**Kick-off memo: strawberry harvesting robot**

A research farm that grows strawberries on raised beds can't find enough pickers for the early shift. It wants a robot that drives itself along the aisle, finds ripe berries on both sides, picks them and carries them to the packing table. We will build two a year.

**Crop and picking**
- Stems are 1.7 to 2.5 mm thick. They are to be cut 680 to 880 mm above the floor and up to 330 mm from the aisle's centre line.
- Berries weigh up to 50 g. Nothing may touch the flesh, and a piece of stem stays on.
- One load is 48 berries.
- From one stop it covers at least 300 mm of bed on each side. Aim for 15 s a berry.

**Driving**
- Aisles are 700 mm wide with a bare floor, in which nothing may be installed.
- Ramps rise up to 10 %. Ground clearance is at least 40 mm and speed at least 0.25 m/s.
- Length and height are each at most 1,200 mm. Mass is at most 100 kg.
- One person must be able to push it with the power off.

**Power and surroundings**
- It runs 2.5 h on a charge at an average of 150 W. The farm's chargers are 24 V.
- The greenhouse is damp, with drips and mist. The robot won't be hosed down.

**People**
- It must stop before it touches anyone in its path, forward or back.
- An emergency stop to ISO 13850 must be within a standing operator's reach.
- The farm's 12 inch touch screen (VESA 75) faces the operator behind the robot.

**Cost and workshop**
- Material and bought parts should stay under 20,000 euros a robot.
- We are a small machine workshop with two fitters. There is no money for moulds or press tools, and the farm will keep asking for changes, so parts must come off and go back on with hand tools.

**Design reasoning**

**What the aisle and the berry ask for**

The flesh may not be touched, so everything happens at the stem: grip it, cut above the grip, carry the berry by its stalk and hang it up by the same stalk. A tray is out, because berries would lie on it and on each other.

I size the structure for the 100 kg limit, or 981 N. On a 10 % ramp that takes 98 N, plus about 49 N of rolling resistance at 5 %, so 147 N in all.

**A narrow cart that carries its weight on axles**

Two driven wheels in front and two castors behind steer by the difference in wheel speed, with no steering gear. Tyres of 280 x 115 mm stand 600 mm apart over their outsides, which leaves 50 mm on each side.

The simplest drive puts each wheel straight on its gear motor. With half the limit on one wheel, 490 N would act 102.5 mm from the gearbox's face: 50 N m on its output bearing. Instead the hub runs on a fixed 20 mm stub axle, and a 15:38 roller chain drives it. At the 36 N m peak the chain pulls 36/0.0577 = 624 N, but only 28 mm from the gearbox: 17 N m. The axle sees 50 N m at the chassis face, or 64 MPa in C45 steel, which yields above 300. Drive and chain forces, bumps and the sharp corner at its collar have still to be added. Rated torque is 18 N m a wheel, so the push is 2 x 18/0.14 = 257 N against the 147 N needed.

The chassis is welded from 35 x 35 x 2 mm steel tube. With 981 N midway between axle and castors, each rail carries 65 N m. That is about 33 MPa at a cross hole, before counting the sleeve welded into it. An all-aluminium slotted frame would be easier to change, but each axle puts 59 N m into its rail. Across a 20 mm profile that is at least 2.9 kN on one M5 thread. So wheel loads stay in steel, and the frame on top is 20 x 20 mm slotted profile, sawn and drilled in jigs. Most panels and trays hang on it with slot nuts, which suits a customer who keeps changing things.

**An arm of straight lines**

A bought six-axis arm would take most of the 20,000 euros. Picking needs only a level approach, so I use separate axes: traverse along the cart, swivel, lift and reach, then a wrist roll of 45° either way to match a leaning stem. The swivel lets one arm serve both beds and the store.

Traverse and lift are the same screw slide, with a 360 mm stroke. One set of milled parts and jigs serves both. An 8 x 12 ball screw and a 0.35 N m stepper give 2π x 0.35 x 0.9/0.012 = 165 N at peak, 100 N rated. The lift raises about 3.3 kg, or 32 N. It would run down without power, so it gets a 0.3 N m spring brake, good for 157 N at the screw. The traverse pushes about 12 kg; at 2 m/s² that is 24 N.

A third screw slide for a 300 mm reach would be 508 mm long and awkward to swing in the aisle. A flat beam with rail and rack is 380 mm long over its end stops. Its 20-tooth, module 1 pinion gives 0.35/0.01 = 35 N at peak, and the axis lifts nothing.

The swivel is a crossed-roller bearing under a 72:1 worm. A belt would need a brake; this worm's lead angle is 4.8°, so at rest it holds by itself if friction exceeds 0.08; on a shaking cart that is to be tested. Turning the mast and head, about 0.17 kg m², up to 90°/s in 0.3 s takes 0.9 N m, against 5 N m rated. The worm is steel and the wheel bronze.

**Grip, then cut**

Two stainless fingers close from 15.2 to 0.2 mm between silicone pads. A hardened blade lies above the pads, so the stalk is still held once it is cut. The blade passes 0.8 mm under the lip of an acetal anvil, which can't blunt it. I allow 10 N to grip and 15 N to cut. On two racks at 4.5 mm radius that is 2 x 25 x 0.0045 = 0.23 N m, and the servo is rated 0.35.

**A store that pinches stems**

Four discs, 100 mm apart on a turning post, have twelve notches each: 48 places. Under each disc lies a 4 mm silicone ring with a slit in every notch. A printed fork below the fingers backs the stem just above and below the silicone and pushes it into the slit. A geared stepper turns the next free slit toward the arm.

**How it is made at two a year**

Sheet parts are laser cut and bent from 2 mm 5052 aluminium wherever that will do. Arm plates and housings are milled from 6061, and hubs and post segments turned. Chain guards, cable supports and the fork are printed in PA12, since a mould can't be paid for. Bearings, rails, screws, motors, drivers, cable chains, cameras and safety gear are bought.

**Power and cables**

Two sealed 12 V, 22 Ah batteries in series hold 528 Wh, and the shift needs 375. Lithium would be lighter, but the mass limit doesn't demand it and lead costs less. The arm's leads run through a cable chain beside the traverse, up through a slip ring in the swivel, and through a second chain to the lift. A hose rolls from there toward the hand. Nothing twists when the mast turns.

**Putting it together and keeping it running**

The chassis is welded and painted first, then come floor frame, trays, sides and deck. Wheels and drives follow, then traverse, swivel, mast and head. The hand is built on the bench. Driver box, store, batteries and side panes go on last. Each battery has its fuse and keyed plug fitted on the bench and slides out to the right. Clear panes screw off to reach the switchgear.

**Check against the brief**

- Aisle, length, height: met with the arm parked; 600, 1,047 and 1,090 mm of 700, 1,200 and 1,200.
- Mass: met by estimate at 80 kg of 100; to be weighed.
- Ground clearance: met; 45 mm under the legs, against 40.
- Speed: met; 130°/s on a 140 mm radius is 0.32 m/s, over the 0.25 asked.
- Ramp: drive force met, 257 N against 147; the front tyres' grip in the damp and holding on the brakes to be tested.
- Cutting height: met; 613 to 973 mm spans 680 to 880.
- Sideways reach: met; 369 mm to either side, for stems at 330.
- Bed covered per stop: met; 360 mm, at least 300 needed. The hand sits 115 mm off the swivel axis, so the left and right windows are offset by 230 mm.
- Finding berries and keeping to the aisle: to be tested. Three cameras and a lamp look for fruit, and sonars on both sides measure the distance to the beds.
- Stems and untouched fruit: to be tested over the whole range of stems.
- Load of 48: met. The fingers must pass 20 mm above a disc's underside, so the lowest disc, at 598 mm, needs 618. The lift stops at 613, which leaves 5 mm to spare. With the store 10 mm lower, the arm could fill only 36 places.
- 15 s a berry: to be tested. Full strokes at rated speed add up to 8.2 s one way, before acceleration and image processing. A cycle goes there and back, so the axes must move at the same time.
- 2.5 h: energy met on paper; to be tested, because lead batteries give less at this current.
- 24 V and VESA 75: met; two 12 V batteries in series, and screen holes 75 mm apart. The charging socket takes 7 A, so the farm must still tell us its chargers' current and whether they suit lead.
- Stopping for people: to be tested. Scanners front and rear watch 400 mm ahead. The upper stop button stands out 127 mm behind the rear scanner, so reversing leaves only 273 mm, or 0.85 s at full speed.
- People beside the arm: missed. The scanners don't watch them, and they have only the stop buttons and a radio stop. The controller is to cap the arm's speed and force at the contact limits of ISO/TS 15066; this is to be tested and may cost seconds per berry. No cap makes a blade safe, and the open fingers leave 15.2 mm, which is room for a fingertip. Before release the blade needs a guard that lets in a stem but no fingertip. Its slot has still to be worked out and tested, because it must catch a leaning stem and pass over the store's discs, and it too may cost seconds per berry.
- Emergency stop: height met; one button stands at 730 mm, above the screen, and ISO 13850 allows 600 to 1,700. The circuit's performance level, at least c, is still to be worked out.
- Pushing without power: to be tested. A latching handle opens both wheel brakes by cable, but whoever pushes still turns the gear motors.
- Damp: to be tested. Each screw slide has only its sheet cover as a seal, and the driver box is vented, so mist can reach its bare motion board. Before release the board needs a protective lacquer and the vents need hoods.
- Changes with hand tools: met for frame, panels and trays, which are screwed; missed for the welded chassis and pressed bearings, which need the workshop. The farm has yet to say whether a fixed chassis and swapping whole hubs and slides will do; if not, the chassis needs bolted axle blocks, drive plates and castor plates.
- Cost: not costed; a priced parts list must be held against the 20,000 euros before release. The repeated slide, steppers, lead batteries and absence of moulds serve it.

The controller needs two habits. A berry picked at the lowest lift hangs to about 542 mm, while the traverse's cable chain on the left stands 562 mm high. That is a 20 g berry; one of 50 g hangs about 13 mm lower, so the arm lifts it by 50 mm before drawing it back. From the brief's lowest cut, at 680 mm, even the big one clears the chain by 34 mm. On its way into the lowest disc a berry hangs to about 547 mm, again below the chain's top, so the arm swings round to the store first and only then comes down.

The model doesn't have the blade's guard yet.

design.py (build123d, millimetres) builds the pieces and their assembly, and ends with product, the parts list, where each made piece names the folder of its shop programs. Its other words: bodies: what moves as one, the first standing still; joins: how the copies of a body hold; joints: a tree, each at 0 in the pose drawn; couples: gears, screws, belts and cables; rolls: how it runs on the floor; cables: drawn only; order: each copy with the way it comes from, and how far; show: about six seconds of the product at work; along: threaded on before the wire is fixed; slings: cloth or cord fast to two bodies; carries: the load of its use; yearly: how many are made in a year; spec: the ratings, loads, sizes and flows of such a product; drives: what moves each axis; tools: tool points with their payload; unit: two parts of one bought reducer or screw. Part 1 of 7:

FILE: design.py
"""Strawberry harvesting robot: a chain-driven cart with a traverse, swivel, lift and reach arm, a stem hand and a tiered fruit store."""

import math
from collections import defaultdict, namedtuple
from contextlib import contextmanager

from build123d import *


# x to the right, y to the rear, z up. The origin lies on the floor under the middle of the drive axle.
RIGHT, LEFT, REAR, FRONT, UP, DOWN = (1, 0, 0), (-1, 0, 0), (0, 1, 0), (0, -1, 0), (0, 0, 1), (0, 0, -1)
SIDES = (-1, 1)
SHEET = 2  # panels, trays and brackets
BRACKET = 3  # the heavier brackets
PLATE = 10  # machined plates of the arm
LEAD_IN = 0.5
SLIP = 0.02  # comes off a shaft or spigot that slides into its seat
TIGHT = 0.03  # goes onto a shaft that is pressed into its seat
SEATED = 0.02  # comes off the bore that holds a bearing's outer ring: N7
LIGHTLY_SEATED = 0.01  # the same for a thin ring: K7
SNUG = 0.01  # goes onto the journal of a bearing's turning inner ring: m5
SPLINE_DEPTH, SPLINE_PLAY, CHIP_ROOM = 0.25, 0.06, 1  # of a servo's output; a socket is drilled deeper than it is broached

# Wheels and chain drive
OVER_TYRES, TYRE_D, TYRE_W = 600, 280, 115
AXLE_Z = TYRE_D / 2
TYRE_X = (OVER_TYRES - TYRE_W) / 2
RIM_SEAT, RIM_FLANGE, RIM_W, RIM_DISC = 127, 150, 92, 4  # 5 inch rim
HUB_X, HUB_L, HUB_FLANGE, HUB_BARREL, HUB_PILOT, HUB_BORE, HUB_PCD = 163, 87, 88, 54, 52, 36, 70
HUB_SPROCKET_FACE, HUB_RIM_FACE, HUB_FLANGE_T = 7.5, 79, 12
AXLE_D, AXLE_COLLAR, AXLE_THREAD, AXLE_THREAD_L = 20, 25, 12, 24
WASHER_D, WASHER_BORE, WASHER_T = 26, 13, 5
SEAL_W = 7  # lip seal 25 x 42 x 7, drawn as it sits on the axle's collar
HUB_BEARING_AT = SEAL_W + 1
CHAIN_PITCH, CHAIN_ROLLER, CHAIN_LINKS, BIG_TEETH, SMALL_TEETH, SPROCKET_T = 9.525, 6.35, 70, 38, 15, 5  # ISO 606 06B-1
CHAIN_PIN, CHAIN_OVER_PINS = 3.28, 13.5
CHAIN_X = HUB_X + HUB_SPROCKET_FACE - SPROCKET_T / 2
BIG_R, SMALL_R = [CHAIN_PITCH / 2 / math.sin(math.pi / teeth) for teeth in (BIG_TEETH, SMALL_TEETH)]
FREE_LINKS = CHAIN_LINKS - (BIG_TEETH + SMALL_TEETH) / 2
CHAIN_CENTRES = CHAIN_PITCH / 4 * (FREE_LINKS + math.sqrt(FREE_LINKS**2 - 2 * ((BIG_TEETH - SMALL_TEETH) / math.pi) ** 2))
CHAIN_SLOPE = math.degrees(math.asin((BIG_R - SMALL_R) / CHAIN_CENTRES))
CHAIN_RUN = CHAIN_CENTRES * math.cos(math.radians(CHAIN_SLOPE)) / CHAIN_PITCH  # in pitches
DRIVE_Z, DRIVE_D, DRIVE_L, DRIVE_PILOT, DRIVE_PCD, DRIVE_SHAFT, DRIVE_KEY, CHAIN_ADJUST = 118, 62, 135, 28, 52, 12, 4, 6  # gear motors
DRIVE_Y = math.sqrt(CHAIN_CENTRES**2 - (AXLE_Z - DRIVE_Z) ** 2)
GUARD_X, GUARD_ROOM, GUARD_WALL, GUARD_PLAY = (153, 179), 10, 2, 0.5  # the chain guard's back and floor, which clear a connecting link, and its wall beyond the pitch line
GUARD_BACK_END, GUARD_POST_D, GUARD_POSTS, GUARD_TIE = 26, 9, (36, 10), 72  # the first two posts from the motor, the third from the axle
RELEASE_BOX, RELEASE_AT, BOWDEN_D, HANDLE_AT = (15, 24, 16), (33, -110), 5, (-43, -24)  # each brake's hand release, from the motor's axis and face, and the handle on the rear step
VALVE_D, VALVE_L, VALVE_R, NUT_CAP = 7, 24, 55, (25, 22)  # the tyre's valve, and the cap on the axle's nut
CASTOR_X, CASTOR_Y, CASTOR_D, CASTOR_W, CASTOR_TRAIL, CASTOR_BOLTS = 186, 530, 125, 37, 38, (60, 80)  # castors

# Green chassis
HALF_WIDTH, NOSE_Y, TAIL_Y, CHASSIS_END = 140, -200, 700, 620
TUBE, TUBE_WALL, TUBE_R, CHASSIS_Z = 35, 2, 3, 155
CHASSIS_RAIL_L = CHASSIS_END - NOSE_Y - 2 * TUBE
CHASSIS_TIES, SLEEVE_D, WELD_CHAMFER = (0, 480), 12, 1.5
AXLE_BLOCK_W, AXLE_BLOCK_H = 60, 2 * (CHASSIS_Z - AXLE_Z)
DRIVE_PLATE_T, DRIVE_PLATE_W, DRIVE_PLATE_Z = 6, 86, (80, 184)
CASTOR_PLATE_T, CASTOR_PLATE_W, CASTOR_PLATE_END, CASTOR_PLATE_LIP = 4, 144, 232, 26
CASTOR_H = CHASSIS_Z - CASTOR_PLATE_T

# Frame of 20 x 20 profile, slot 6, core for M5
PROFILE, SLOT_W, SLOT_LIP, SLOT_ROOM, SLOT_DEPTH, PROFILE_WEB, PROFILE_CORE, END_THREAD = 20, 6, 1.8, 11, 6.5, 1.6, 4.2, 18
RAIL_X = HALF_WIDTH - PROFILE / 2
FRAME_Z, FRAME_TOP = CHASSIS_Z + TUBE, 435
FLOOR_Z = FRAME_Z + PROFILE
POSTS_Y = (-110, 70, 270, 610)  # places along the cart
NOSE_POSTS_Y = (NOSE_Y + PROFILE / 2, TAIL_Y - PROFILE / 2)
LOWER_RAIL_Z, TOP_RAIL_Z, WAIST_Z, NOSE_RAIL_Z, NOSE_BARS_Z = FRAME_Z + PROFILE / 2, FRAME_TOP - PROFILE / 2, 300, 320, (333, 412)
LOWER_BARS_Y, LEGS_Y, LEG_Z = (NOSE_POSTS_Y[0], 670), (290, NOSE_POSTS_Y[1]), 45
NOSE_Z = NOSE_RAIL_Z - PROFILE / 2
TOP_RAIL_L, LOWER_RAIL_L, CROSS_L = TAIL_Y - NOSE_Y - 2 * PROFILE, TAIL_Y - NOSE_Y, 2 * (HALF_WIDTH - PROFILE)
POST_L, NOSE_POST_L = FRAME_TOP - PROFILE - FLOOR_Z, FRAME_TOP - NOSE_Z
NOSE_RAIL_L, WAIST_RAIL_L, BAY_RAIL_L = [b - a - PROFILE for a, b in ((NOSE_POSTS_Y[0], POSTS_Y[0]), POSTS_Y[:2], POSTS_Y[2:])]
MID_LEG_L, REAR_LEG_L, MULLION_L = CHASSIS_Z - LEG_Z, FRAME_Z - LEG_Z, TOP_RAIL_Z - WAIST_Z - PROFILE
GUSSET_L, GUSSET_SCREW, TEE_L, TEE_SCREW = 55, 42, 48, 34  # from the crossing of two profiles
RAIL_GUSSET_SCREWS, MULLIONS_Y, MULLION_PLAY = (-55, -33, -11, 11), (-45, 430), 0.5

# Deck, panels and trays
DECK_W, DECK_Y, DECK_T = 410, (-205, 720), 6
DECK_Z = FRAME_TOP + DECK_T
PANEL_Z, PANEL_GAP, PANEL_EDGE_Z, PANEL_FOOT_X = (305, 423), 12, 372, 85
FITTING_X, FITTING_SCREWS_X, FITTING_Z, FITTING_LIP = 48, (65, 97), (396, 434), 18
STEP_L, ANGLE_H, ANGLE_FOOT, ANGLE_SLOT, ANGLE_PITCH, FRONT_ANGLE_L, BATTERY_ANGLE_L = 78, 25, 20, (26, 7), 43, 276, 140
SCANNER_DEPTH, SCANNER_SCREWS, SCANNER_SCREWS_Y, SCANNER_PLATE_SCREWS = 36, 80, 8, 140  # the second scanner stands between the rear legs
INNER_PANEL_SCREWS_Z, INNER_PANEL_WAY = (240, 360), 385  # and the height of the hole for the traverse's switch leads
PANE_SCREWS_Z, ANTENNA_WAY, ANTENNA_SLOT = (330, 395), (500, 411), 5  # the clear panes beside the switchgear, and where the antenna's lead passes
BUMPER_W, BUMPER_DEPTH, BUMPER_Z, BUMPER_SCREWS_X, BUMPER_ROD_D, BUMPER_ROD_Z = 180, 30, 90, 60, 12, 132
SONAR_D, SONAR_DROP, HOLDER_W, HOLDER_T = 18, 20, 28, 20  # M18 x 1 barrel
SONAR_AT, SONAR_PLATE_W = (45, 380), 70  # from the end of the frame, and height
BATTERY, BATTERY_Y, BATTERY_TERMINALS, BATTERY_BAR, BATTERY_ROD_L = (181, 76, 167), 170, (72, 22), (220, 30, 5), 187
TRAY_SCREWS_Y, TRAY_LIP, BATTERY_STOP_H, BATTERY_PLAY, ROD_NOTCH = 50, 25, 16, 2.5, (30, 12)  # the play takes the largest batteries of this size
BATTERY_ROD_X = BATTERY[0] / 2 + BATTERY_PLAY + 4
SHROUD, LUG_TAIL, FUSE_TAIL, LUG_T = 22, 23, 35, 4  # the insulated terminals on the battery posts
BAY_Y, BAY_FLOOR_L, BAY_SCREWS_Y = (POSTS_Y[2] + POSTS_Y[3]) / 2, 276, 115
FAN, FAN_T, FAN_SCREWS, FAN_Y, FAN_Z, FAN_WIRE = 60, 25, 50, 562, 250, 1.6
FAN_BORE, GRILLE_T = 57, 3
COMPUTER, COMPUTER_Y, COMPUTER_SCREWS = (220, 200, 66), 420, (180, 160)
SHELF_L, SHELF_SCREWS_Y = 310, 130
SHELF_Z = WAIST_Z + PROFILE / 2
Case = namedtuple("Case", "size at pitch terminals")  # a bought box: its sizes, its middle on the shelf, its two base screws apart along y, and how many terminals it has
CONVERTER, SERVO_SUPPLY = Case((98, 129, 38), (69, 25), 90, 5), Case((51, 62, 28), (90, 123), 40, 4)
CONTACTOR, SAFETY_RELAY, RECEIVER = Case((45, 60, 62), (-90, -20), 44, 4), Case((68, 80, 75), (-26, 10), 60, 10), Case((50, 70, 28), (-60, 115), 40, 2)
FUSE_BLOCK = Case((28, 50, 26), (42, 123), 34, 2)  # the charger's fuse
BATTERY_RAIL, DRIVE_RAIL = DISTRIBUTORS = [Case((44, 62, 22), (x, -115), 48, 5) for x in (5, -50)]  # a fuse box for each rail
CONNECTORS, POLE_PITCH = [Case((35, 81, 16), (x, -107), 40, 2) for x in (58, 98)], 16  # one for each battery
TERMINAL_PITCH, TERMINAL_COVER, WELL_DEPTH, WAY_PITCH, WAY_WELL, WAY_X = 9.5, 14, 10, 11, (12, 7.5), 15  # every terminal lies at the foot of a well in its cover
BELLY_W, BELLY_L, BELLY_LIP, BELLY_SCREWS_X, WHEEL_DRIVER = 230, 145, 14, 80, Case((80, 100, 45), (62, 85), 80, 8)
BOX_Y, BOX_L, BOX_Z, BOX_DEPTH, BOX_LIP, BOX_SCREWS_Y = 70, 340, (290, 433), 60, 16, (-140, 140)
LID_TABS_Y, LID_TAB_W = ((-150, 25), (-105, 105)), 30  # below and above
STEPPER_DRIVER, DRIVERS_Y, DRIVERS_Z, DRIVER_SCREWS = (42, 21, 80), (-118, -92, -66, -40, -14), 346, 90
DRIVER_PLUGS, DRIVER_PLUG = dict(bus=5, supply=15, motor=26, switches=36), (9, 17, 8)  # from the driver's back
BOARD, BOARD_T, BOARD_SCREWS, BOARD_AT, STANDOFF_L = (120, 80), 1.6, (110, 70), (105, 340), 8
BOARD_PLUGS = dict(rear_sonars=(-42, 28), supply=(-29, 28), servo_supply=(-18, 28), wheels=(-6, 28), front_sonars=(9, 28), hand=(33, 28), drivers=(50, 8), usb=(59, -8))
INLETS_Y, INLET_Z, OUTLET, OUTLET_D, CABLE_HOLE, LEAD_HOLE, BUSH_L = (-80, 100, 200), 395, (-170, 90), 40, 30, 9, 13
OUTLET_WAYS = dict(home=(-14, -4, 2.5), swivel=(-10, 4, 5), lift=(-4, -4, 6), reach=(1, 4, 5), hand=(8, -4, 6), cameras=(13.5, 4, 4))  # each cable's place in the outlet's seal, and its diameter
MOTOR_WAY, SCREEN_WAY, STOP_WAY = GLANDS = (60, 363), (-95, 635), (-65, 650)  # cable glands in the deck
GLAND_THREAD, GLAND_H, GLAND_CABLE, SEAL_LIP, SEAL_SQUEEZE = 16, 25, 5, 2, 2
ANTENNA_AT, ANTENNA_H, ANTENNA_THREAD, ANTENNA_STUD = (175, 410), 65, 12, 14
BUTTON_HOLE, RESET_HOLE = 22.3, 16.2  # IEC 60947-5-1 panel holes
CONTROLS_X, CONTROLS_Z, CONTROL_DEPTH, SOCKET_DEPTH = (70, 0, -70, -33), 372, 40, 20  # stop button, reset, isolator, charging socket
SCREEN, SCREEN_Y, SCREEN_Z, VESA = (260, 32, 210), 735, 560, 75  # VESA 75
STAND_W, STAND_T, STAND_R, STAND_FOOT, STAND_SCREWS_Y = 110, 5, 8, 70, (-60, -27)
STATION_W, STATION_H, STATION_SCREWS, STATION_GLAND, STATION_Z = 68, 53, 52, (54, 14), 730  # the stop button over the screen, at a height to ISO 13850

# Screw slide, the same for traverse and lift: x across, y along from the free end of its body, z up from its seat
SLIDE_W, SLIDE_H, SLIDE_L, SLIDE_WALL, SLIDE_WALL_H, SLIDE_FLOOR, RAIL_SEAT = 74, 54, 440, 10, 31, 7, 6
SIDE_RAIL_W, SIDE_RAIL_Z, SIDE_RAIL_SCREWS = 15, 18, (30, 220, 410)
STROKE, SCREW_Z, SCREW_D, SCREW_LEAD, JOURNAL, SHAFT_D = 360, 33, 8, 12, 6, 5
FIRST_STOP = (SLIDE_L - STROKE) / 2
TIES_X, TIES_Z, SLIDE_FEET_X, SLIDE_FEET_Y = 32, (6, 25), 22, (50, 110, 330, 390)
SLIDE_DOWEL, SLIDE_DOWELS_X = (3, 10), 18  # they hold both bearing blocks in line with the rail
END_T, HOUSING_L, HOUSING_WALL, HOUSING_ROOM, HOUSING_FLOOR, HOUSING_R, SHOULDER_H, RIDGE_W, FLANGE_T = 12, 66, 20, 52, 12, 7, 45, 53, 8
COVER_T, COVER_W, COVER_LIP, COVER_SCREWS_X, END_HOLE, PLUG_SQUEEZE = 1, 58, 8, 18, 13, 0.3
RETAINER, RETAINER_SCREWS_X, FOOT_SCREWS = (38, 22), 14, (18, 14)  # the guide block passes under the retainer
CARRIAGE_L, CARRIAGE_W, CARRIAGE_KEEL, CARRIAGE_DECK, TABLE_SEAT, WING, TABLE_SCREWS = 48, 80, 50, 44, 59, 10, (35, 15)
NUT_D, NUT_L, NUT_FLANGE, NUT_FLANGE_T, NUT_FLATS, NUT_PCD = 18, 27, 31, 4, 20, 25
BRAKE_D, BRAKE_L, BRAKE_PCD, COUPLING_D, COUPLING_L = 37, 18, 31, 19, 22
SLIDE_BUFFER, BUFFER_AT = (12, 10), (28, 38.5)  # a pair at each end meets the carriage 6 past the stroke, and can give 4 before anything hard touches
RAIL_W, RAIL_H, RAIL_PITCH, RAIL_L, BLOCK_W, BLOCK_H = 15, 10, 40, 430, 32, 16  # miniature guide, size 15
Block = namedtuple("Block", "length steel screws")  # over its seals, its steel body, and its screws apart along and across
SHORT_BLOCK, LONG_BLOCK = Block(42, 27, (20, 25)), Block(59, 43, (25, 25))  # the long one bears 57 N m of pitch
MOTOR_W, MOTOR_L, MOTOR_SCREWS, MOTOR_PILOT, MOTOR_SHAFT_L, SHAFT_FLAT = 42, 42, 31, 22, 24, 2  # NEMA 17
SWITCH, SWITCH_TAIL, SWITCH_SPOT, SWITCH_GAP, OVERRUN, COUPLING_HUB = (23, 8, 8), 4, 15, 1, 2, 7  # a limit switch trips OVERRUN past the stroke, and the drive stops before the buffers
SLIDE_SWITCH_X = (BLOCK_W + SWITCH[1]) / 2 + SWITCH_GAP
SLIDE_SWITCHES_Y = [(SLIDE_L + s * (STROKE + LONG_BLOCK.steel)) / 2 + s * (OVERRUN - SWITCH_SPOT) for s in SIDES]

# Traverse and swivel: heights from the deck, places from the swivel axis
TRAVERSE_X, TRAVERSE_Y, GUIDE_X, SWIVEL_Y = 160, -188, -100, 70
TRAVERSE_POSE = SWIVEL_Y - TRAVERSE_Y
TABLE_X, TABLE_W, DROP_T, DROP_L, DROP_SCREWS_Y = (92, 204), 120, 12, 100, (-36, 0, 36)
CRADLE_X, CRADLE_Y, CRADLE_RELIEF = (-140, 104), (-96, 66), (70, 3)
CRADLE_TOP = BLOCK_H + PLATE
RING_D, RING_BORE, RING_H, RING_PCD, RING_INNER_PCD, RING_SEAT = 95, 35, 15, 83, 45, 2  # crossed-roller bearing, and how deep it sits in the cradle
WORM_MODULE, WHEEL_TEETH, WORM_D, WHEEL_T, WHEEL_BOSS, WORM_L, WORM_NECK, WORM_JOURNAL = 1.5, 72, 18, 10, 4, 30, 13, 10
WORM_SHIM = (10.1, 16, 0.5)  # DIN 988, on the worm's shoulder; its thickness is chosen to leave 0.05 of end play
WHEEL_Z = RING_H - RING_SEAT + WHEEL_BOSS
WORM_LEAD = math.pi * WORM_MODULE
WORM_ANGLE = math.degrees(math.atan(WORM_MODULE / WORM_D))
WORM_Y, WORM_Z = -(WORM_MODULE * WHEEL_TEETH + WORM_D) / 2, WHEEL_Z + WHEEL_T / 2
STAGE_W, STAGE_H, STAGE_ROOF, STAGE_ROOM, STAGE_EARS, STAGE_SCREWS = 124, 43, 4, 116, 27, ((52, 52), (30, -87))
STAGE_DOWEL, STAGE_DOWELS = (4, 12), (52, -87)  # with the bearing's seat they fix the worm's centre distance
ADAPTER_L, ADAPTER_FLANGE = 34, (66, 8)
SWIVEL_HUB_D, SWIVEL_BORE, SWIVEL_HUB_L, SWIVEL_PILOT = 56, 28, 18, 5
SWIVEL_RANGE, SWIVEL_HOME, STAGE_SWITCH_Y = (-215, 35), 36, 27  # the home switch trips past the upper end, so homing always turns that way
SWIVEL_STOP, SWIVEL_STOP_R, SWIVEL_STOP_TURN = (8, 22), 80, 255  # a pin that the mast plate's edges meet 2 degrees past either end
COLLECTOR_D, COLLECTOR_Z, COLLECTOR_FLANGE, COLLECTOR_HEAD, COLLECTOR_PLAY = 25, (-46, 32), (36, 3), 4, 0.3  # the slip ring, from the top of the mast plate
COLLECTOR_FLAT, COLLECTOR_LUG, CRADLE_WAY, TAILS_X = -6.5, 18, (26, (-4, 24)), (-8.5, -3, 2.5, 8)  # its rotor's flatted lug, and the way for its four tails, which leave along the axis
HANGER, HANGER_T, HANGER_SLOT, HANGER_DROP, HANGER_SCREWS_X = (48, 11), 6, (30, 8), 4.5, 16  # width and depth under the cradle
BIG_CHAIN, BIG_CHAIN_X, BIG_CHAIN_R, BIG_CHAIN_BOW, BIG_CHAIN_ENDS = (54, 25, 25), -174, 60.5, -120, (-10, 85)  # width, height, pitch; outer radius
CHAIN_END_L, CHAIN_END_T, CHAIN_PIVOT, CHAIN_BRACKET_Y, CHAIN_BRACKET_FOOT = 24, 4, (6, 8), (14, 54), 26

# Mast
MAST_PLATE_Z = DECK_Z + CRADLE_TOP + WHEEL_Z + WHEEL_T + SWIVEL_HUB_L
MAST_X, MAST_Z = -56, MAST_PLATE_Z + PLATE
MAST_PLATE_OUTLINE = ((-112, -45), (48, -45), (48, 50), (20, 70), (-62, 70), (-112, 45))
BRACE_T, BRACE_W, BRACE_H, BRACE_SCREWS_Y = 12, 60, 130, 18
SMALL_CHAIN, SMALL_CHAIN_Y, SMALL_CHAIN_R, SMALL_CHAIN_BOW, SMALL_CHAIN_ENDS = (24, 17, 18), 125, 47, 878, (730, 800)
CHAIN_POST_T, POST_SCREWS_Y = 12, 6
JUNCTION, JUNCTION_Z, JUNCTION_WALL, JUNCTION_LID, JUNCTION_BOSS = (44, 76, 90), 640, 2.5, 3, 8  # x runs out from the mast's brace
STRIP, STRIP_SCREWS, ENTRY = (34, 58, 24), 28, (26, 54)  # the terminal strip in the box, and the cut-outs over and under it
TOP_WAYS = dict(low_switch=(17, -20, 2.5), high_switch=(27, -20, 2.5), brake=(17, -10, 3), lift=(27, -10, 4), finger=(17, 0, 3), reach=(27, 0, 4),  # each cable's place and diameter
                wrist=(17, 10, 3), lamp=(27, 20, 3), right_switch=(17, 20, 2.5), left_switch=(27, 10, 2.5))
BOTTOM_WAYS = dict(hand=(28, -8, 6), reach=(28, 3, 5), lift=(28, 14, 6))
NETWORK, NETWORK_AT, NETWORK_SCREWS, NETWORK_EAR = (24, 86, 22), (34, 2), 79, 4  # the cameras' Ethernet switch on the mast plate
PORT_D, PORT_L, PORT_PITCH, PLUG_D, PLUG_L = 8, 7, 18, 12.5, 43  # IEC 61076-2-104 M8 sockets and plugs
LIFT_Z = 677  # middle of the lift's carriage
LIFT_POSE = LIFT_Z - MAST_Z - END_T

# Head
ANGLE_LEGS, ANGLE_Y, ANGLE_Z = (80, 120), 19, (655, 730)
ANGLE_X = MAST_X - TABLE_SEAT - PLATE
CAMERA_SHELF, CAMERA_SHELF_Y, CAMERA_BASE, CAMERA_X, SHELF_FIXING, LAMP, LAMP_SCREWS = (62, 94, 6), 80, 64, -128, 40, (18, 90, 20), 20
CAMERA_W, CAMERA_L, LENS_D, LENS_L, CAMERA_SCREWS = 24, 22, 16, 18, 14
BEAM_X, BEAM_L, BEAM_T, BEAM_H, BEAM_SCREWS_X, BEAM_SCREWS_Z, BEAM_SWITCH_X = -14, 374, 15, 35, (-105, -83, -61), 714, 166
BEAM_Y, BEAM_Z = ANGLE_Y - BEAM_T / 2, ANGLE_Z[1]
REACH_STROKE, REACH_RAIL_L, BEAM_STOP_H, BEAM_STOP_SCREWS, BUFFER = 300, 350, 15, (-9, -26), 8
RACK_MODULE, PINION_TEETH, RACK_L, RACK_T, RACK_H, RACK_SCREWS_X, RACK_SCREW_Z = 1, 20, 344, 8, 12, (-150, -50, 50, 150), 4.5
PINION_FACE, PINION_HUB, PINION_HUB_L = 7, 16, 9
WRIST_Y, WRIST_Z = -45, BEAM_Z - BEAM_H + RACK_H - RACK_MODULE + RACK_MODULE * PINION_TEETH / 2
SADDLE_T, SADDLE_L, SADDLE_Y, SADDLE_SCREWS_X, SADDLE_TARGETS_X, ARM_DROP = 8, 60, (-14, 29), 22, 25, 26
HOSE_D, HOSE_BOW, HOSE_BEND = 8, 80, 18  # the saddle's four leads are tied into one hose, which rolls in a bow in front of the mast
CLIP_W, CLIP_T, CLIP_SCREW, CLIP_END, SADDLE_CLIP = 10, 1.2, 12, 17, (-22, -8)  # a P-clip holds each end of the bow
CABLE_POST_W, CABLE_POST_FOOT, CABLE_POST_Y, CABLE_POST_KNEE, CABLE_POST_H = 12, 5, (-58, -46, -27, 26), (36, 50), 74  # on the camera shelf; its height is that of the hose
WRIST_X, WRIST_L, WRIST_W, WRIST_HEIGHTS, WRIST_SCREWS = -103, 26, 14, (-38, 22), (9, (-19, 15))
SNOUT_L, SNOUT_UNDER = 16, -13  # it holds the wrist's bearings apart
WRIST_SHAFT_D, WRIST_COLLAR, WRIST_STUB, WRIST_TAIL, WRIST_RANGE = 10, (12.5, 2), 14, 32, 45
Servo = namedtuple("Servo", "length width ears ear_t pitch across screw up down axis collar collar_h spline spline_h horn_screw teeth")
WRIST_SERVO = Servo(40, 20, 54, 2.5, 49, 10, 3, 10, 27, 10, 13, 1.5, 5.9, 4, 3, 25)
FINGER_SERVO = Servo(23, 12, 33, 2.5, 28, 0, 2, 7, 16, 6, 11, 4, 4.8, 3, 2, 21)

# Hand: from the fingers' pinion on the wrist axis, tips toward -x
HAND_X, HAND_L, HAND_W, HAND_Z, HAND_WALL, HAND_ROOF, NECK_W = -176, 44, 60, (-9, 20), 3.5, 12.5, 20
FINGER_MODULE, FINGER_TEETH, FINGER_TRAVEL, FINGER_PINION_Z = 0.5, 18, 7.5, (4.5, 11)
GUIDE_ROD_D, GUIDE_ROD_X, GUIDE_ROD_Z, ROD_SEAT, FORK_W = 4, 11, 7, 3.98, 4.04
ROD_BUSH = (4.03, 5.5, 6)  # as it sits in its slider
SLIDER_HALF, SLIDER_Y, SLIDER_TIP, SLIDER_H, SLIDER_GAPS = 15, (18.5, 25.5), -3, 9, range(-1, 8)
FINGER_DOWEL, FINGER_DOWELS_X = (2.5, 6), 6  # finger on slider, blade and anvil on finger: a screw between two dowels
FINGER_T, FINGER_W, FINGER_HEEL, FINGER_KNEE, JAW_X, PAD_T, PAD_H, PAD_GAP = 4, 7, 11, -24, (-52, -34), 3, 3, 0.2  # the gap is left when the fingers are shut
JAW_MIDDLE = sum(JAW_X) / 2
BLADE_T, BLADE_OVER, BLADE_BEVEL, BLADE_PLAY, ANVIL_T, ANVIL_BACK = 0.5, 1.3, 17, 0.1, 3, 0.5  # shut, the edge is past the middle and 0.8 under the anvil's lip
STIRRUP_X, STIRRUP_T, STIRRUP_FOOT, STIRRUP_SCREWS = (-21, -9), 3, 14, (10, -4.5)  # the stem fork
EYE_Y, EYE_SCREWS_X = -18, (26, 33)  # the stem camera hangs under the neck and looks past the fork
TONGUE_W, TONGUE_T, TONGUE_VEE, TONGUE_PLAY, HANG_ABOVE = 13, 2, (11, 5), 1.5, 20  # its tongues pass over and under a leaf, with the fingers so far above it

# Fruit store
STORE_Y, STORE_BASE_H, POST_D, POST_BORE, POST_PILOT, PILOT_L = 555, 41, 80, 70, 75, 8
TIERS_Z, DISC_D, NOTCHES, NOTCH = (598, 698, 798, 898), 300, 12, (18, 30)
SEGMENT_L = TIERS_Z[1] - TIERS_Z[0] - SHEET
LEAF_T, LEAF_BORE, LEAF_SLIT, LEAF_MOUTH, LEAF_ROOT = 4, 208, 0.4, (12, 12), 4  # the mouth's width and depth, and the hole at the slit's end
LEAF_SCREWS = ((133, 9), (112, 16))  # two pairs between each two notches: radius, and to either side
STACK_DOWEL, STACK_PLAY = (4, 8), 0.1  # a slot in each pilot takes the disc's tab and the next segment's dowel
STORE_BASE_PCD, STORE_BASE_BORE, STORE_BEARINGS_Z, SPINDLE_D, SPINDLE_COLLAR, SPINDLE_FLANGE_T = 62, 36, (6, 29), 20, 26, 6
SPINDLE_Z, CIRCLIP_GROOVE, CIRCLIP_T, CIRCLIP_W, CIRCLIP_LUG = 2, (19, 1.3), 1.2, 2.6, 4  # DIN 471 20 x 1.2 under the lower bearing
STORE_MOTOR_PCD, STORE_SHAFT, STORE_SHAFT_L, STORE_KEY, STORE_KEYWAY, TIE_ROD_L = 35, 8, 20, 3, 5.4, 455  # key 3 x 3
STEM_D, STEM_R = 2, 131  # a stem, and where it hangs in its slit
CAP_H, CAP_BRIM, CAP_ROOF = 35, (96, 3), 8
GRIP_D, GRIP_WIRE, GRIP_BOSS, GRIP_THREAD = 32, 4, 14, 12  # the ring on the store's hand nut

# Standard sizes
FINE_PITCH = {GLAND_THREAD: 1.5}
PITCH = {2: 0.4, 3: 0.5, 4: 0.7, 5: 0.8, 6: 1, 8: 1.25, 12: 1.75, **FINE_PITCH}
CLEARANCE = {2: 2.4, 3: 3.4, 4: 4.5, 5: 5.5, 6: 6.6, 8: 9}
COUNTERBORE = {3: 6, 4: 8, 5: 10}
CAP_HEAD = {2: (3.8, 1.5), 3: (5.5, 2.5), 4: (7, 3), 5: (8.5, 4), 6: (10, 5), 8: (13, 6)}  # across, key
BUTTON_HEAD = {3: (5.7, 1.65, 2), 4: (7.6, 2.2, 2.5), 5: (9.5, 2.75, 3)}  # across, high, key
FLAT_HEAD = {3: (6.72, 2), 5: (11.2, 3)}  # across, key
BEARINGS = {"626": (6, 19, 6), "6000": (10, 26, 8), "6004": (20, 42, 12), "6800": (10, 19, 5), "6900": (10, 22, 6)}
HEX_HEAD = {5: (8, 3.5), 8: (13, 5.3)}  # across flats, high
LOCK_NUT = {4: (7, 5, 1.8), 6: (10, 7, 1.8), 8: (13, 9.2, 2.4), 12: (18, 14.4, 3.6)}  # across flats, high, collar
CLINCH = {3: (4.2, 6.3, 1.5), 6: (8.7, 11, 4)}  # hole, across, high
STANDOFF_HOLE, M5_WASHER_T = 4.2, 1


# ---------------------------------------------------------------- Features

Holes = namedtuple("Holes", "kind d depth along points screw blind sink", defaults=(None, False, 0))
FROM_BASE, FROM_TOP = (Align.CENTER, Align.CENTER, Align.MIN), (Align.CENTER, Align.CENTER, Align.MAX)
CUT = Mode.SUBTRACT


def plain(d, depth, along, points, blind=False):
    """Holes enter at points and run along a direction."""
    return Holes("plain", d, depth, along, points, None, blind)


def clear(screw, depth, along, points):
    return Holes("plain", CLEARANCE[screw], depth, along, points, screw)


def counterbored(screw, depth, along, points, sink=None):
    return Holes("counterbored", CLEARANCE[screw], depth, along, points, screw, False, sink or screw + 0.4)


def countersunk(screw, depth, along, points):
    return Holes("countersunk", CLEARANCE[screw], depth, along, points, screw)


def tapped(screw, depth, along, points, blind=False):
    return Holes("tapped", screw, depth, along, points, screw, blind)


def reamed(d, depth, along, points, blind=False):
    return Holes("reamed", d, depth, along, points, None, blind)


def dowel_seats(dowel, along, points, depth=None):
    """A dowel is pressed in by half its length, or through a wall of that depth."""
    return reamed(dowel[0] - SEATED, depth or dowel[1] / 2 + 0.5, along, points, not depth)


def dowel_holes(dowel, along, points, depth=None):
    """The other piece slides onto it."""
    return reamed(dowel[0] + SLIP, depth or dowel[1] / 2 + 1, along, points, not depth)


def bored(d, depth, along, points):
    """An H7 seat with a flat floor and a lead-in."""
    return Holes("bored", d, depth, along, points, None, True)


def pilot_of(holes):
    """Size and full-diameter depth of the drill that goes ahead of a tap or reamer."""
    if holes.kind == "tapped":
        return round(holes.d - PITCH[holes.d], 2), holes.depth + 3 * PITCH[holes.d] * holes.blind
    if holes.kind == "reamed":
        return round(holes.d - 0.2, 1), holes.depth + 0.6 * holes.blind
    return holes.d, holes.depth


def at(origin=(0, 0, 0), z=UP, x=None):
    return Plane(origin, x_dir=x, z_dir=z).location


def drill(table):
    """Cuts a table of holes into the part that is being built."""
    for holes in table.values():
        with Locations(*[at(point, -Vector(holes.along)) for point in holes.points]):
            Cylinder(holes.d / 2, holes.depth, align=FROM_TOP, mode=CUT)
            if holes.kind == "counterbored":
                Cylinder(COUNTERBORE[holes.screw] / 2, holes.sink, align=FROM_TOP, mode=CUT)
            elif holes.kind == "countersunk":
                head = FLAT_HEAD[holes.screw][0] / 2
                Cone(0, head, head, align=FROM_TOP, mode=CUT)
            elif holes.kind == "bored":
                Cone(holes.d / 2, holes.d / 2 + 0.3, 0.3, align=FROM_TOP, mode=CUT)
            elif holes.blind:
                d, depth = pilot_of(holes)
                Cylinder(d / 2, depth, align=FROM_TOP, mode=CUT)
                with Locations((0, 0, -depth)):
                    Cone(0, d / 2, 0.3 * d, align=FROM_TOP, mode=CUT)


def slab(xs, ys, zs, mode=Mode.ADD):
    """A box between three pairs of faces; a single number is a width about the middle."""
    spans = [sorted(v) if isinstance(v, tuple) else (-v / 2, v / 2) for v in (xs, ys, zs)]
    with Locations(tuple(low for low, high in spans)):
        Box(*[high - low for low, high in spans], align=Align.MIN, mode=mode)


def disc(d, z0, z1, xy=(0, 0), mode=Mode.ADD):
    with Locations((*xy, z0)):
        Cylinder(d / 2, z1 - z0, align=FROM_BASE, mode=mode)


def hexagon(across, z0, z1, mode=Mode.ADD):
    with BuildSketch(Plane.XY.offset(z0)) as section:
        RegularPolygon(across / 2, 6, major_radius=False)
    extrude(section.sketch, z1 - z0, mode=mode)


def outline(points, radius=0, plane=Plane.XY):
    """A closed sketch through points, with rounded corners."""
    area = sum(a[0] * b[1] - b[0] * a[1] for a, b in zip(points, [*points[1:], points[0]]))
    with BuildSketch(plane) as sketch:
        Polygon(*(points if area > 0 else points[::-1]), align=None)
        if radius:
            fillet(sketch.vertices(), radius)
    return sketch.sketch


def panel(us, vs, radius=2, plane=Plane.XY):
    (u0, u1), (v0, v1) = [v if isinstance(v, tuple) else (-v / 2, v / 2) for v in (us, vs)]
    return outline([(u0, v0), (u1, v0), (u1, v1), (u0, v1)], radius, plane)


def half_section(points):
    """The sketch of a turned piece from (diameter, z) pairs."""
    return outline([(d / 2, z) for d, z in points], plane=Plane.XZ)


def folded(path, t, plane, radius=None):
    """The section of a bent sheet: path is one face, and the metal lies to its left. The inside radius is one thickness, if not given."""
    near, radius = [Vector(point) for point in path], radius or t
    ways = [(b - a).normalized() for a, b in zip(near, near[1:])]
    lefts = [Vector(-way.Y, way.X) for way in ways]
    far = [p + (a + b) * t / (1 + a.dot(b)) for p, a, b in zip(near, lefts[:1] + lefts, lefts + lefts[-1:])]
    with BuildSketch(plane) as section:
        Polygon(*near, *far[::-1], align=None)
        for k in range(1, len(near) - 1):
            inner, outer = (far[k], near[k]) if ways[k - 1].cross(ways[k]).Z > 0 else (near[k], far[k])
            fillet(section.vertices().sort_by_distance(inner)[0], radius)
            fillet(section.vertices().sort_by_distance(outer)[0], radius + t)
    return section.sketch


def polar(radius, degrees):
    return radius * math.cos(math.radians(degrees)), radius * math.sin(math.radians(degrees))


def circle_of(pcd, count, z, first=0):
    return [(*polar(pcd / 2, first + k * 360 / count), z) for k in range(count)]


def corners(a, b):
    return [(i * a / 2, j * b / 2) for i in SIDES for j in SIDES]


def row(length, pitch):
    count = int((length - 12) // pitch) + 1
    return [(k - (count - 1) / 2) * pitch for k in range(count)]


def gear_section(module, teeth, backlash):
    """Involute teeth of 20 degrees, the first on +x."""
    pitch = module * teeth / 2
    base, root, tip = pitch * math.cos(math.radians(20)), pitch - 1.25 * module, pitch + module
    involute = lambda r: math.sqrt((r / base) ** 2 - 1) - math.acos(base / r)
    half = lambda r: math.degrees((math.pi * module / 2 - backlash) / (2 * pitch) + involute(pitch) - involute(max(r, base)))
    low = max(base, root)
    arc, edges = lambda *points: Edge.make_three_point_arc(*[polar(r, turn) for r, turn in points]), []
    for middle in [k * 360 / teeth for k in range(teeth)]:
        for side in SIDES:
            edges.append(arc(*[(r, middle + side * half(r)) for r in (low, pitch, tip)]))
            if low > root:
                edges.append(Edge.make_line(*[polar(r, middle + side * half(low)) for r in (root, low)]))
        edges.append(arc(*[(tip, middle + k * half(tip)) for k in (-1, 0, 1)]))
        edges.append(arc(*[(root, middle + turn) for turn in (half(low), 180 / teeth, 360 / teeth - half(low))]))
    face = Face(Wire.combine(edges)[0])
    return face if face.normal_at().Z > 0 else -face


def rack_gap(module, backlash):
    """One gap of a rack as (along, above the pitch line) points."""
    width = lambda height: math.pi * module / 4 + backlash / 2 + height * math.tan(math.radians(20))
    return [(side * width(h), h) for side, h in ((-1, 1.1 * module), (-1, -1.25 * module), (1, -1.25 * module), (1, 1.1 * module))]


def sprocket_section(teeth):
    """Teeth for 06B chain, the first gap on +x."""
    radius, seat = CHAIN_PITCH / 2 / math.sin(math.pi / teeth), CHAIN_ROLLER / 2 + 0.1
    flank = [(radius + along + polar(seat, 120)[0], across + polar(seat, 120)[1]) for along, across in ((0, 0), polar(5, 30))]
    with BuildSketch() as section:
        Circle(round(radius + 2, 1))
        with PolarLocations(0, teeth):
            Polygon(*[(x, -y) for x, y in flank], *flank[::-1], align=None, mode=CUT)
        with PolarLocations(radius, teeth):
            Circle(seat, mode=CUT)
    return section.sketch


# ---------------------------------------------------------------- Chassis: steel tube and plate, MIG welded, powder coated green

def square_tube(length, holes):
    """Along z from 0."""
    with BuildPart() as tube:
        with BuildSketch():
            RectangleRounded(TUBE, TUBE, TUBE_R)
            RectangleRounded(TUBE - 2 * TUBE_WALL, TUBE - 2 * TUBE_WALL, TUBE_R - TUBE_WALL, mode=CUT)
        extrude(amount=length)
        drill(holes)
    return tube.part


TUBE_HOLE_X = (TUBE - PROFILE) / 2  # under the middle of the profile
CHASSIS_RAIL_HOLES = dict(sleeves=plain(SLEEVE_D + 0.1, TUBE, FRONT, [(TUBE_HOLE_X, TUBE / 2, y - NOSE_Y - TUBE) for y in (*POSTS_Y[:3], LEGS_Y[0])]))
FRONT_BAR_HOLES = dict(sleeves=plain(SLEEVE_D + 0.1, TUBE, FRONT, [(TUBE_HOLE_X, TUBE / 2, HALF_WIDTH + s * BUMPER_SCREWS_X) for s in SIDES]))
REAR_BAR_HOLES = dict(sleeves=plain(SLEEVE_D + 0.1, TUBE, FRONT, [(TUBE_HOLE_X, TUBE / 2, HALF_WIDTH + s * RAIL_X) for s in SIDES]))
CHASSIS_TIE_HOLES = dict(vent=plain(4, TUBE_WALL, FRONT, [(0, TUBE / 2, HALF_WIDTH - TUBE)]))
AXLE_BLOCK_HOLES = dict(axle=reamed(AXLE_D, TUBE, DOWN, [(0, 0, TUBE)]))


def make_chassis_rail():
    return square_tube(CHASSIS_RAIL_L, CHASSIS_RAIL_HOLES)


def make_front_bar():
    return square_tube(2 * HALF_WIDTH, FRONT_BAR_HOLES)


def make_rear_bar():
    return square_tube(2 * HALF_WIDTH, REAR_BAR_HOLES)


def make_chassis_tie():
    return square_tube(2 * (HALF_WIDTH - TUBE), CHASSIS_TIE_HOLES)


CHASSIS_SLEEVE = [(CLEARANCE[5], 0), (SLEEVE_D - 2 * WELD_CHAMFER, 0), (SLEEVE_D, WELD_CHAMFER), (SLEEVE_D, TUBE - WELD_CHAMFER), (SLEEVE_D - 2 * WELD_CHAMFER, TUBE), (CLEARANCE[5], TUBE)]


def make_chassis_sleeve():
    """Goes through a tube, so that the screw in it doesn't crush the walls; its welds lie in the chamfers and are dressed flush."""
    with BuildPart() as sleeve:
        revolve(half_section(CHASSIS_SLEEVE), Axis.Z)
    return sleeve.part


def make_tube_cap():
    """Covers half the wall, which leaves a corner for the weld."""
    with BuildPart() as cap:
        extrude(panel(TUBE - TUBE_WALL, TUBE - TUBE_WALL, TUBE_R - TUBE_WALL / 2), TUBE_WALL)
    return cap.part


def make_axle_block():
    with BuildPart() as block:
        slab(AXLE_BLOCK_W, AXLE_BLOCK_H, (0, TUBE))
        drill(AXLE_BLOCK_HOLES)
    return block.part


GUARD_SCREWS = [(CHAIN_CENTRES - GUARD_POSTS[0], s * GUARD_POSTS[1]) for s in SIDES]
CHAIN_DIP = math.degrees(math.asin((AXLE_Z - DRIVE_Z) / CHAIN_CENTRES))
DRIVE_PLATE_HOLES = dict(guard=tapped(4, DRIVE_PLATE_T, DOWN, [tuple(Vector(u - CHAIN_CENTRES, v, DRIVE_PLATE_T).rotate(Axis.Z, -CHAIN_DIP)) for u, v in GUARD_SCREWS]))


def make_drive_plate():
    """The gear motor goes in from below; the slots let it slide to tension the chain."""
    with BuildPart() as plate:
        with BuildSketch():
            add(panel(DRIVE_PLATE_W, tuple(z - DRIVE_Z for z in DRIVE_PLATE_Z), 8))
            SlotCenterToCenter(CHAIN_ADJUST, DRIVE_PILOT + 0.5, mode=CUT)
            Rectangle(DRIVE_SHAFT + 2, DRIVE_PLATE_W, align=(Align.CENTER, Align.MAX), mode=CUT)
            with PolarLocations(DRIVE_PCD / 2, 4, 45, rotate=False):
                SlotCenterToCenter(CHAIN_ADJUST, 6, mode=CUT)
        extrude(amount=DRIVE_PLATE_T)
        drill(DRIVE_PLATE_HOLES)
    return plate.part


CASTOR_PLATE_HOLES = dict(castor=clear(8, CASTOR_PLATE_T, DOWN, [(x, y, 0) for x, y in corners(*CASTOR_BOLTS)]))


def make_castor_plate():
    """An outrigger with two lips turned down; its origin is on top, over the castor's swivel."""
    half, inboard = CASTOR_PLATE_W / 2, HALF_WIDTH - TUBE - CASTOR_X
    with BuildPart() as plate:
        path = [(half, -CASTOR_PLATE_LIP), (half, 0), (-half, 0), (-half, -CASTOR_PLATE_LIP)]
        extrude(folded(path, CASTOR_PLATE_T, Plane.YZ.offset(inboard)), CASTOR_PLATE_END - HALF_WIDTH + TUBE)
        drill(CASTOR_PLATE_HOLES)
    return plate.part


# ---------------------------------------------------------------- Wheel hubs

AXLE_SHOULDER = HUB_X + HUB_BEARING_AT - HALF_WIDTH
AXLE_END = HUB_X + HUB_L - HALF_WIDTH - 1
HUB_SPACER_L = HUB_L - HUB_BEARING_AT - 2 * BEARINGS["6004"][2]


def threaded_end(seat, z, way):
    """From a seat that ends at z: its lead-in, a relief and the M12 thread."""
    relief, tip = AXLE_THREAD - 2.6, z + way * AXLE_THREAD_L
    return [(seat, z - way), (seat - 2, z), (relief, z), (relief, z + way * 3), (AXLE_THREAD, z + way * 3), (AXLE_THREAD, tip - way * 1.3), (relief, tip), (0, tip)]


STUB_AXLE = [*threaded_end(AXLE_D + TIGHT, 1 - TUBE, -1)[::-1], (AXLE_D + TIGHT, 0), (AXLE_COLLAR, 0), (AXLE_COLLAR, AXLE_SHOULDER - LEAD_IN), (AXLE_COLLAR - 1, AXLE_SHOULDER),
             (AXLE_D - SLIP, AXLE_SHOULDER), *threaded_end(AXLE_D - SLIP, AXLE_END, 1)]
AXLE_THREADS = [(z + way * 3, z + way * AXLE_THREAD_L) for z, way in ((1 - TUBE, -1), (AXLE_END, 1))]


def make_stub_axle():
    with BuildPart() as axle:
        revolve(half_section(STUB_AXLE), Axis.Z)
    return axle.part


HUB_SEAT, HUB_SEAT_W = BEARINGS["6004"][1] - SEATED, BEARINGS["6004"][2]
HUB_WAIST = (HUB_SPROCKET_FACE + HUB_FLANGE_T, HUB_RIM_FACE - HUB_FLANGE_T)
HUB_OUTSIDE = [(HUB_PILOT - 1, 0), (HUB_PILOT, LEAD_IN), (HUB_PILOT, HUB_SPROCKET_FACE), (HUB_FLANGE, HUB_SPROCKET_FACE), (HUB_FLANGE, HUB_WAIST[0]), (HUB_BARREL, HUB_WAIST[0]),
               (HUB_BARREL, HUB_WAIST[1]), (HUB_FLANGE, HUB_WAIST[1]), (HUB_FLANGE, HUB_RIM_FACE), (HUB_PILOT, HUB_RIM_FACE), (HUB_PILOT, HUB_L - LEAD_IN), (HUB_PILOT - 1, HUB_L)]
HUB_INSIDE = [(HUB_SEAT + 1, HUB_L), (HUB_SEAT, HUB_L - LEAD_IN), (HUB_SEAT, HUB_L - HUB_SEAT_W), (HUB_BORE, HUB_L - HUB_SEAT_W), (HUB_BORE, HUB_BEARING_AT + HUB_SEAT_W),
              (HUB_SEAT, HUB_BEARING_AT + HUB_SEAT_W), (HUB_SEAT, LEAD_IN), (HUB_SEAT + 1, 0)]
WHEEL_HUB = HUB_OUTSIDE + HUB_INSIDE
WHEEL_HUB_HOLES = dict(sprocket=tapped(6, HUB_FLANGE_T, UP, circle_of(HUB_PCD, 4, HUB_SPROCKET_FACE)), rim=tapped(8, HUB_FLANGE_T, DOWN, circle_of(HUB_PCD, 4, HUB_RIM_FACE, 45)))


def make_wheel_hub():
    with BuildPart() as hub:
        revolve(half_section(WHEEL_HUB), Axis.Z)
        drill(WHEEL_HUB_HOLES)
    return hub.part


HUB_SPACER = [(AXLE_D + 0.5, 0), (AXLE_COLLAR, 0), (AXLE_COLLAR, HUB_SPACER_L), (AXLE_D + 0.5, HUB_SPACER_L)]


def make_hub_spacer():
    with BuildPart() as spacer:
        revolve(half_section(HUB_SPACER), Axis.Z)
    return spacer.part


AXLE_WASHER = [(WASHER_BORE, 0), (WASHER_D, 0), (WASHER_D, WASHER_T - LEAD_IN), (WASHER_D - 1, WASHER_T), (WASHER_BORE, WASHER_T)]


def make_axle_washer():
    with BuildPart() as washer:
        revolve(half_section(AXLE_WASHER), Axis.Z)
    return washer.part


WHEEL_SPROCKET_HOLES = dict(hub=clear(6, SPROCKET_T, UP, circle_of(HUB_PCD, 4, 0)))


def make_wheel_sprocket():
    with BuildPart() as sprocket:
        extrude(sprocket_section(BIG_TEETH), SPROCKET_T)
        disc(HUB_PILOT + 0.3, 0, SPROCKET_T, mode=CUT)
        drill(WHEEL_SPROCKET_HOLES)
    return sprocket.part


def chain_loop(grow):
    """The chain's pitch line, grown outward: round the wheel's sprocket at the origin and the motor's on +x."""
    top = 90 - CHAIN_SLOPE
    big, small = [[Vector(x, 0) + Vector(polar(r + grow, turn)) for turn in (top, far, -top)] for x, r, far in ((0, BIG_R, 180), (CHAIN_CENTRES, SMALL_R, 0))]
    with BuildSketch() as sketch:
        with BuildLine():
            ThreePointArc(*big), ThreePointArc(*small), Line(big[0], small[0]), Line(big[2], small[2])
        make_face()
    return sketch.sketch


# The chain guard lies about the axle, with z outward from the chassis' face.
GUARD_BACK_Z, GUARD_FLOOR_Z = [x - HALF_WIDTH for x in GUARD_X]
GUARD_TOP = GUARD_FLOOR_Z + GUARD_WALL
GUARD_HOLES = dict(plate=clear(4, GUARD_TOP, DOWN, [(u, v, GUARD_TOP) for u, v in GUARD_SCREWS]), tie=clear(4, GUARD_TOP, DOWN, [(GUARD_TIE, 0, GUARD_TOP)]))

def make_guard_back():
    """Rides on the axle's collar; its posts stand between the chain's strands. It ends short of the motor's bolts, so that a spanner reaches them."""
    with BuildPart() as back:
        extrude(Pos(0, 0, GUARD_BACK_Z) * chain_loop(GUARD_ROOM - GUARD_PLAY), GUARD_WALL, dir=UP)
        slab((CHAIN_CENTRES - GUARD_BACK_END, 2 * CHAIN_CENTRES), TYRE_D, (0, GUARD_TOP), CUT)
        disc(AXLE_COLLAR + 3 * GUARD_WALL, DRIVE_PLATE_T, GUARD_BACK_Z)
        disc(AXLE_COLLAR + GUARD_PLAY, 0, GUARD_TOP, mode=CUT)
        for post in GUARD_SCREWS:
            disc(GUARD_POST_D, DRIVE_PLATE_T, GUARD_FLOOR_Z, post)
        disc(GUARD_POST_D, GUARD_BACK_Z, GUARD_FLOOR_Z, (GUARD_TIE, 0))
        drill(GUARD_HOLES)
    return back.part


def make_guard_cover():
    """Goes on over the hub's flanges, and its wall closes round the back."""
    with BuildPart() as cover:
        extrude(Pos(0, 0, GUARD_BACK_Z) * chain_loop(GUARD_ROOM + GUARD_WALL), GUARD_TOP - GUARD_BACK_Z, dir=UP)
        fillet(cover.edges().group_by(Axis.Z)[-1], 1.5)
        extrude(chain_loop(GUARD_ROOM), GUARD_FLOOR_Z, dir=UP, mode=CUT)
        disc(HUB_FLANGE + 4, 0, GUARD_TOP, mode=CUT)
        drill(GUARD_HOLES)
    return cover.part


# ---------------------------------------------------------------- Frame: each joint is an M5 screw through one profile into the core of the next

def profile_points():
    """The outline of the 20 x 20 section, one slot after the other."""
    face, floor, web = PROFILE / 2, PROFILE / 2 - SLOT_DEPTH, round(PROFILE_WEB / math.sqrt(2), 1)
    half = [(face - LEAD_IN, face), (SLOT_W / 2, face), (SLOT_W / 2, face - SLOT_LIP), (SLOT_ROOM / 2, face - SLOT_LIP), (SLOT_ROOM / 2, SLOT_ROOM / 2 + web), (floor - web, floor)]
    side = half + [(-x, y) for x, y in half[::-1]]
    return side + [(-y, x) for x, y in side] + [(-x, -y) for x, y in side] + [(y, -x) for x, y in side]


def profile(length, holes):
    """Along z from 0."""
    with BuildPart() as bar:
        with BuildSketch():
            Polygon(*profile_points(), align=None)
            Circle(PROFILE_CORE / 2, mode=CUT)
        extrude(amount=length)
        drill(holes)
    return bar.part


def tapped_ends(length):
    return dict(start=tapped(5, END_THREAD, UP, [(0, 0, 0)]), end=tapped(5, END_THREAD, DOWN, [(0, 0, length)]))


def across_x(heights):
    return clear(5, PROFILE, LEFT, [(PROFILE / 2, 0, z) for z in heights])


def across_y(heights):
    return clear(5, PROFILE, FRONT, [(0, PROFILE / 2, z) for z in heights])


TOP_RAIL_HOLES = dict(tapped_ends(TOP_RAIL_L), posts=across_y([y - NOSE_Y - PROFILE for y in POSTS_Y + MULLIONS_Y]))
LOWER_RAIL_HOLES = dict(posts=across_y([y - NOSE_Y for y in POSTS_Y + LEGS_Y]), bars=across_x([y - NOSE_Y for y in LOWER_BARS_Y]))
POST_HOLES = dict(tapped_ends(POST_L), rails=across_y([WAIST_Z - FLOOR_Z, NOSE_RAIL_Z - FLOOR_Z]))
NOSE_POST_HOLES = dict(rails=across_y([NOSE_RAIL_Z - NOSE_Z, TOP_RAIL_Z - NOSE_Z]), bars=across_x([z - NOSE_Z for z in NOSE_BARS_Z]))
MID_LEG_HOLES = dict(top=tapped_ends(MID_LEG_L)["end"], bar=across_x([PROFILE / 2]))
REAR_LEG_HOLES = dict(top=tapped_ends(REAR_LEG_L)["end"], bar=across_x([PROFILE / 2]))
NOSE_RAIL_HOLES, MULLION_HOLES, CROSS_MEMBER_HOLES = map(tapped_ends, (NOSE_RAIL_L, MULLION_L, CROSS_L))
WAIST_RAIL_HOLES, BAY_RAIL_HOLES = [dict(tapped_ends(length), mullion=across_y([y - post - PROFILE / 2])) for length, y, post in zip((WAIST_RAIL_L, BAY_RAIL_L), MULLIONS_Y, POSTS_Y[::2])]


def make_top_rail():
    return profile(TOP_RAIL_L, TOP_RAIL_HOLES)


def make_lower_rail():
    return profile(LOWER_RAIL_L, LOWER_RAIL_HOLES)


def make_post():
    return profile(POST_L, POST_HOLES)


def make_nose_post():
    return profile(NOSE_POST_L, NOSE_POST_HOLES)


def make_mullion():
    return profile(MULLION_L, MULLION_HOLES)


def make_nose_rail():
    return profile(NOSE_RAIL_L, NOSE_RAIL_HOLES)


def make_waist_rail():
    return profile(WAIST_RAIL_L, WAIST_RAIL_HOLES)


def make_bay_rail():
    return profile(BAY_RAIL_L, BAY_RAIL_HOLES)


def make_cross_member():
    return profile(CROSS_L, CROSS_MEMBER_HOLES)


def make_mid_leg():
    return profile(MID_LEG_L, MID_LEG_HOLES)


def make_rear_leg():
    return profile(REAR_LEG_L, REAR_LEG_HOLES)


# ---------------------------------------------------------------- Deck, panels and trays

def flat_plate(sketch, t, holes):
    with BuildPart() as plate:
        extrude(sketch, t)
        drill(holes)
    return plate.part


def on_rails(ys, z=SHEET):
    """M4 screws down into slot nuts in the two side rails."""
    return clear(4, z, DOWN, [(s * RAIL_X, y, z) for s in SIDES for y in ys])


def case_screws(*cases):
    return clear(3, SHEET, UP, [(case.at[0], case.at[1] + s * case.pitch / 2, 0) for case in cases for s in SIDES])


BIG_CHAIN_SCREWS, SMALL_CHAIN_SCREWS = [[(s * size[0] / 6, CHAIN_END_L / 2) for s in SIDES] for size in (BIG_CHAIN, SMALL_CHAIN)]
SWITCH_WAY = (TRAVERSE_X + SLIDE_FEET_X, TRAVERSE_Y + SLIDE_L / 2)
DECK_HOLES = dict(
    posts=countersunk(5, DECK_T, DOWN, [(s * RAIL_X, y, DECK_T) for s in SIDES for y in POSTS_Y + MULLIONS_Y]),
    slide=tapped(4, DECK_T, DOWN, [(TRAVERSE_X + s * SLIDE_FEET_X, TRAVERSE_Y + y, DECK_T) for s in SIDES for y in SLIDE_FEET_Y]),
    guide=tapped(3, DECK_T, DOWN, [(GUIDE_X, TRAVERSE_Y + SLIDE_L / 2 + y, DECK_T) for y in row(RAIL_L, RAIL_PITCH)]),
    chain=countersunk(3, DECK_T, UP, [(BIG_CHAIN_X + x, BIG_CHAIN_ENDS[0] + y, 0) for x, y in BIG_CHAIN_SCREWS]),
    store_motor=countersunk(3, DECK_T, DOWN, [(x, STORE_Y + y, z) for x, y, z in circle_of(STORE_MOTOR_PCD, 4, DECK_T, 45)]),
    store=clear(5, DECK_T, UP, [(x, STORE_Y + y, z) for x, y, z in circle_of(STORE_BASE_PCD, 4, 0)]),
    store_pilot=plain(MOTOR_PILOT + 0.2, DECK_T, DOWN, [(0, STORE_Y, DECK_T)]),
    stand=tapped(4, DECK_T, DOWN, [(s * VESA / 2, SCREEN_Y + y, DECK_T) for s in SIDES for y in STAND_SCREWS_Y]),
    glands=tapped(GLAND_THREAD, DECK_T, DOWN, [(*xy, DECK_T) for xy in GLANDS]),
    antenna=plain(ANTENNA_THREAD + 0.3, DECK_T, DOWN, [(*ANTENNA_AT, DECK_T)]),
    outlet=plain(OUTLET_D, DECK_T, DOWN, [(*OUTLET, DECK_T)]),
    leads=plain(LEAD_HOLE + 0.5, DECK_T, DOWN, [(*SWITCH_WAY, DECK_T)]))


def make_deck():
    return flat_plate(panel(DECK_W, DECK_Y, 6), DECK_T, DECK_HOLES)


# Upright panels are drawn flat, x across and y up from the floor.
PANEL_SCREWS = clear(5, SHEET, DOWN, [(s * RAIL_X, z, SHEET) for s in SIDES for z in (NOSE_RAIL_Z, TOP_RAIL_Z)])
FRONT_PANEL_HOLES = dict(frame=PANEL_SCREWS, fittings=clear(4, SHEET, DOWN, [(s * x, NOSE_BARS_Z[1], SHEET) for s in SIDES for x in FITTING_SCREWS_X]),
                         edges=clear(4, SHEET, DOWN, [(s * RAIL_X, PANEL_EDGE_Z, SHEET) for s in SIDES]), foot=clear(4, SHEET, DOWN, [(s * PANEL_FOOT_X, NOSE_BARS_Z[0], SHEET) for s in SIDES]))
REAR_PANEL_HOLES = dict(frame=PANEL_SCREWS, buttons=plain(BUTTON_HOLE, SHEET, DOWN, [(x, CONTROLS_Z, SHEET) for x in CONTROLS_X[::2]]),
                        small=plain(RESET_HOLE, SHEET, DOWN, [(x, CONTROLS_Z, SHEET) for x in CONTROLS_X[1::2]]))
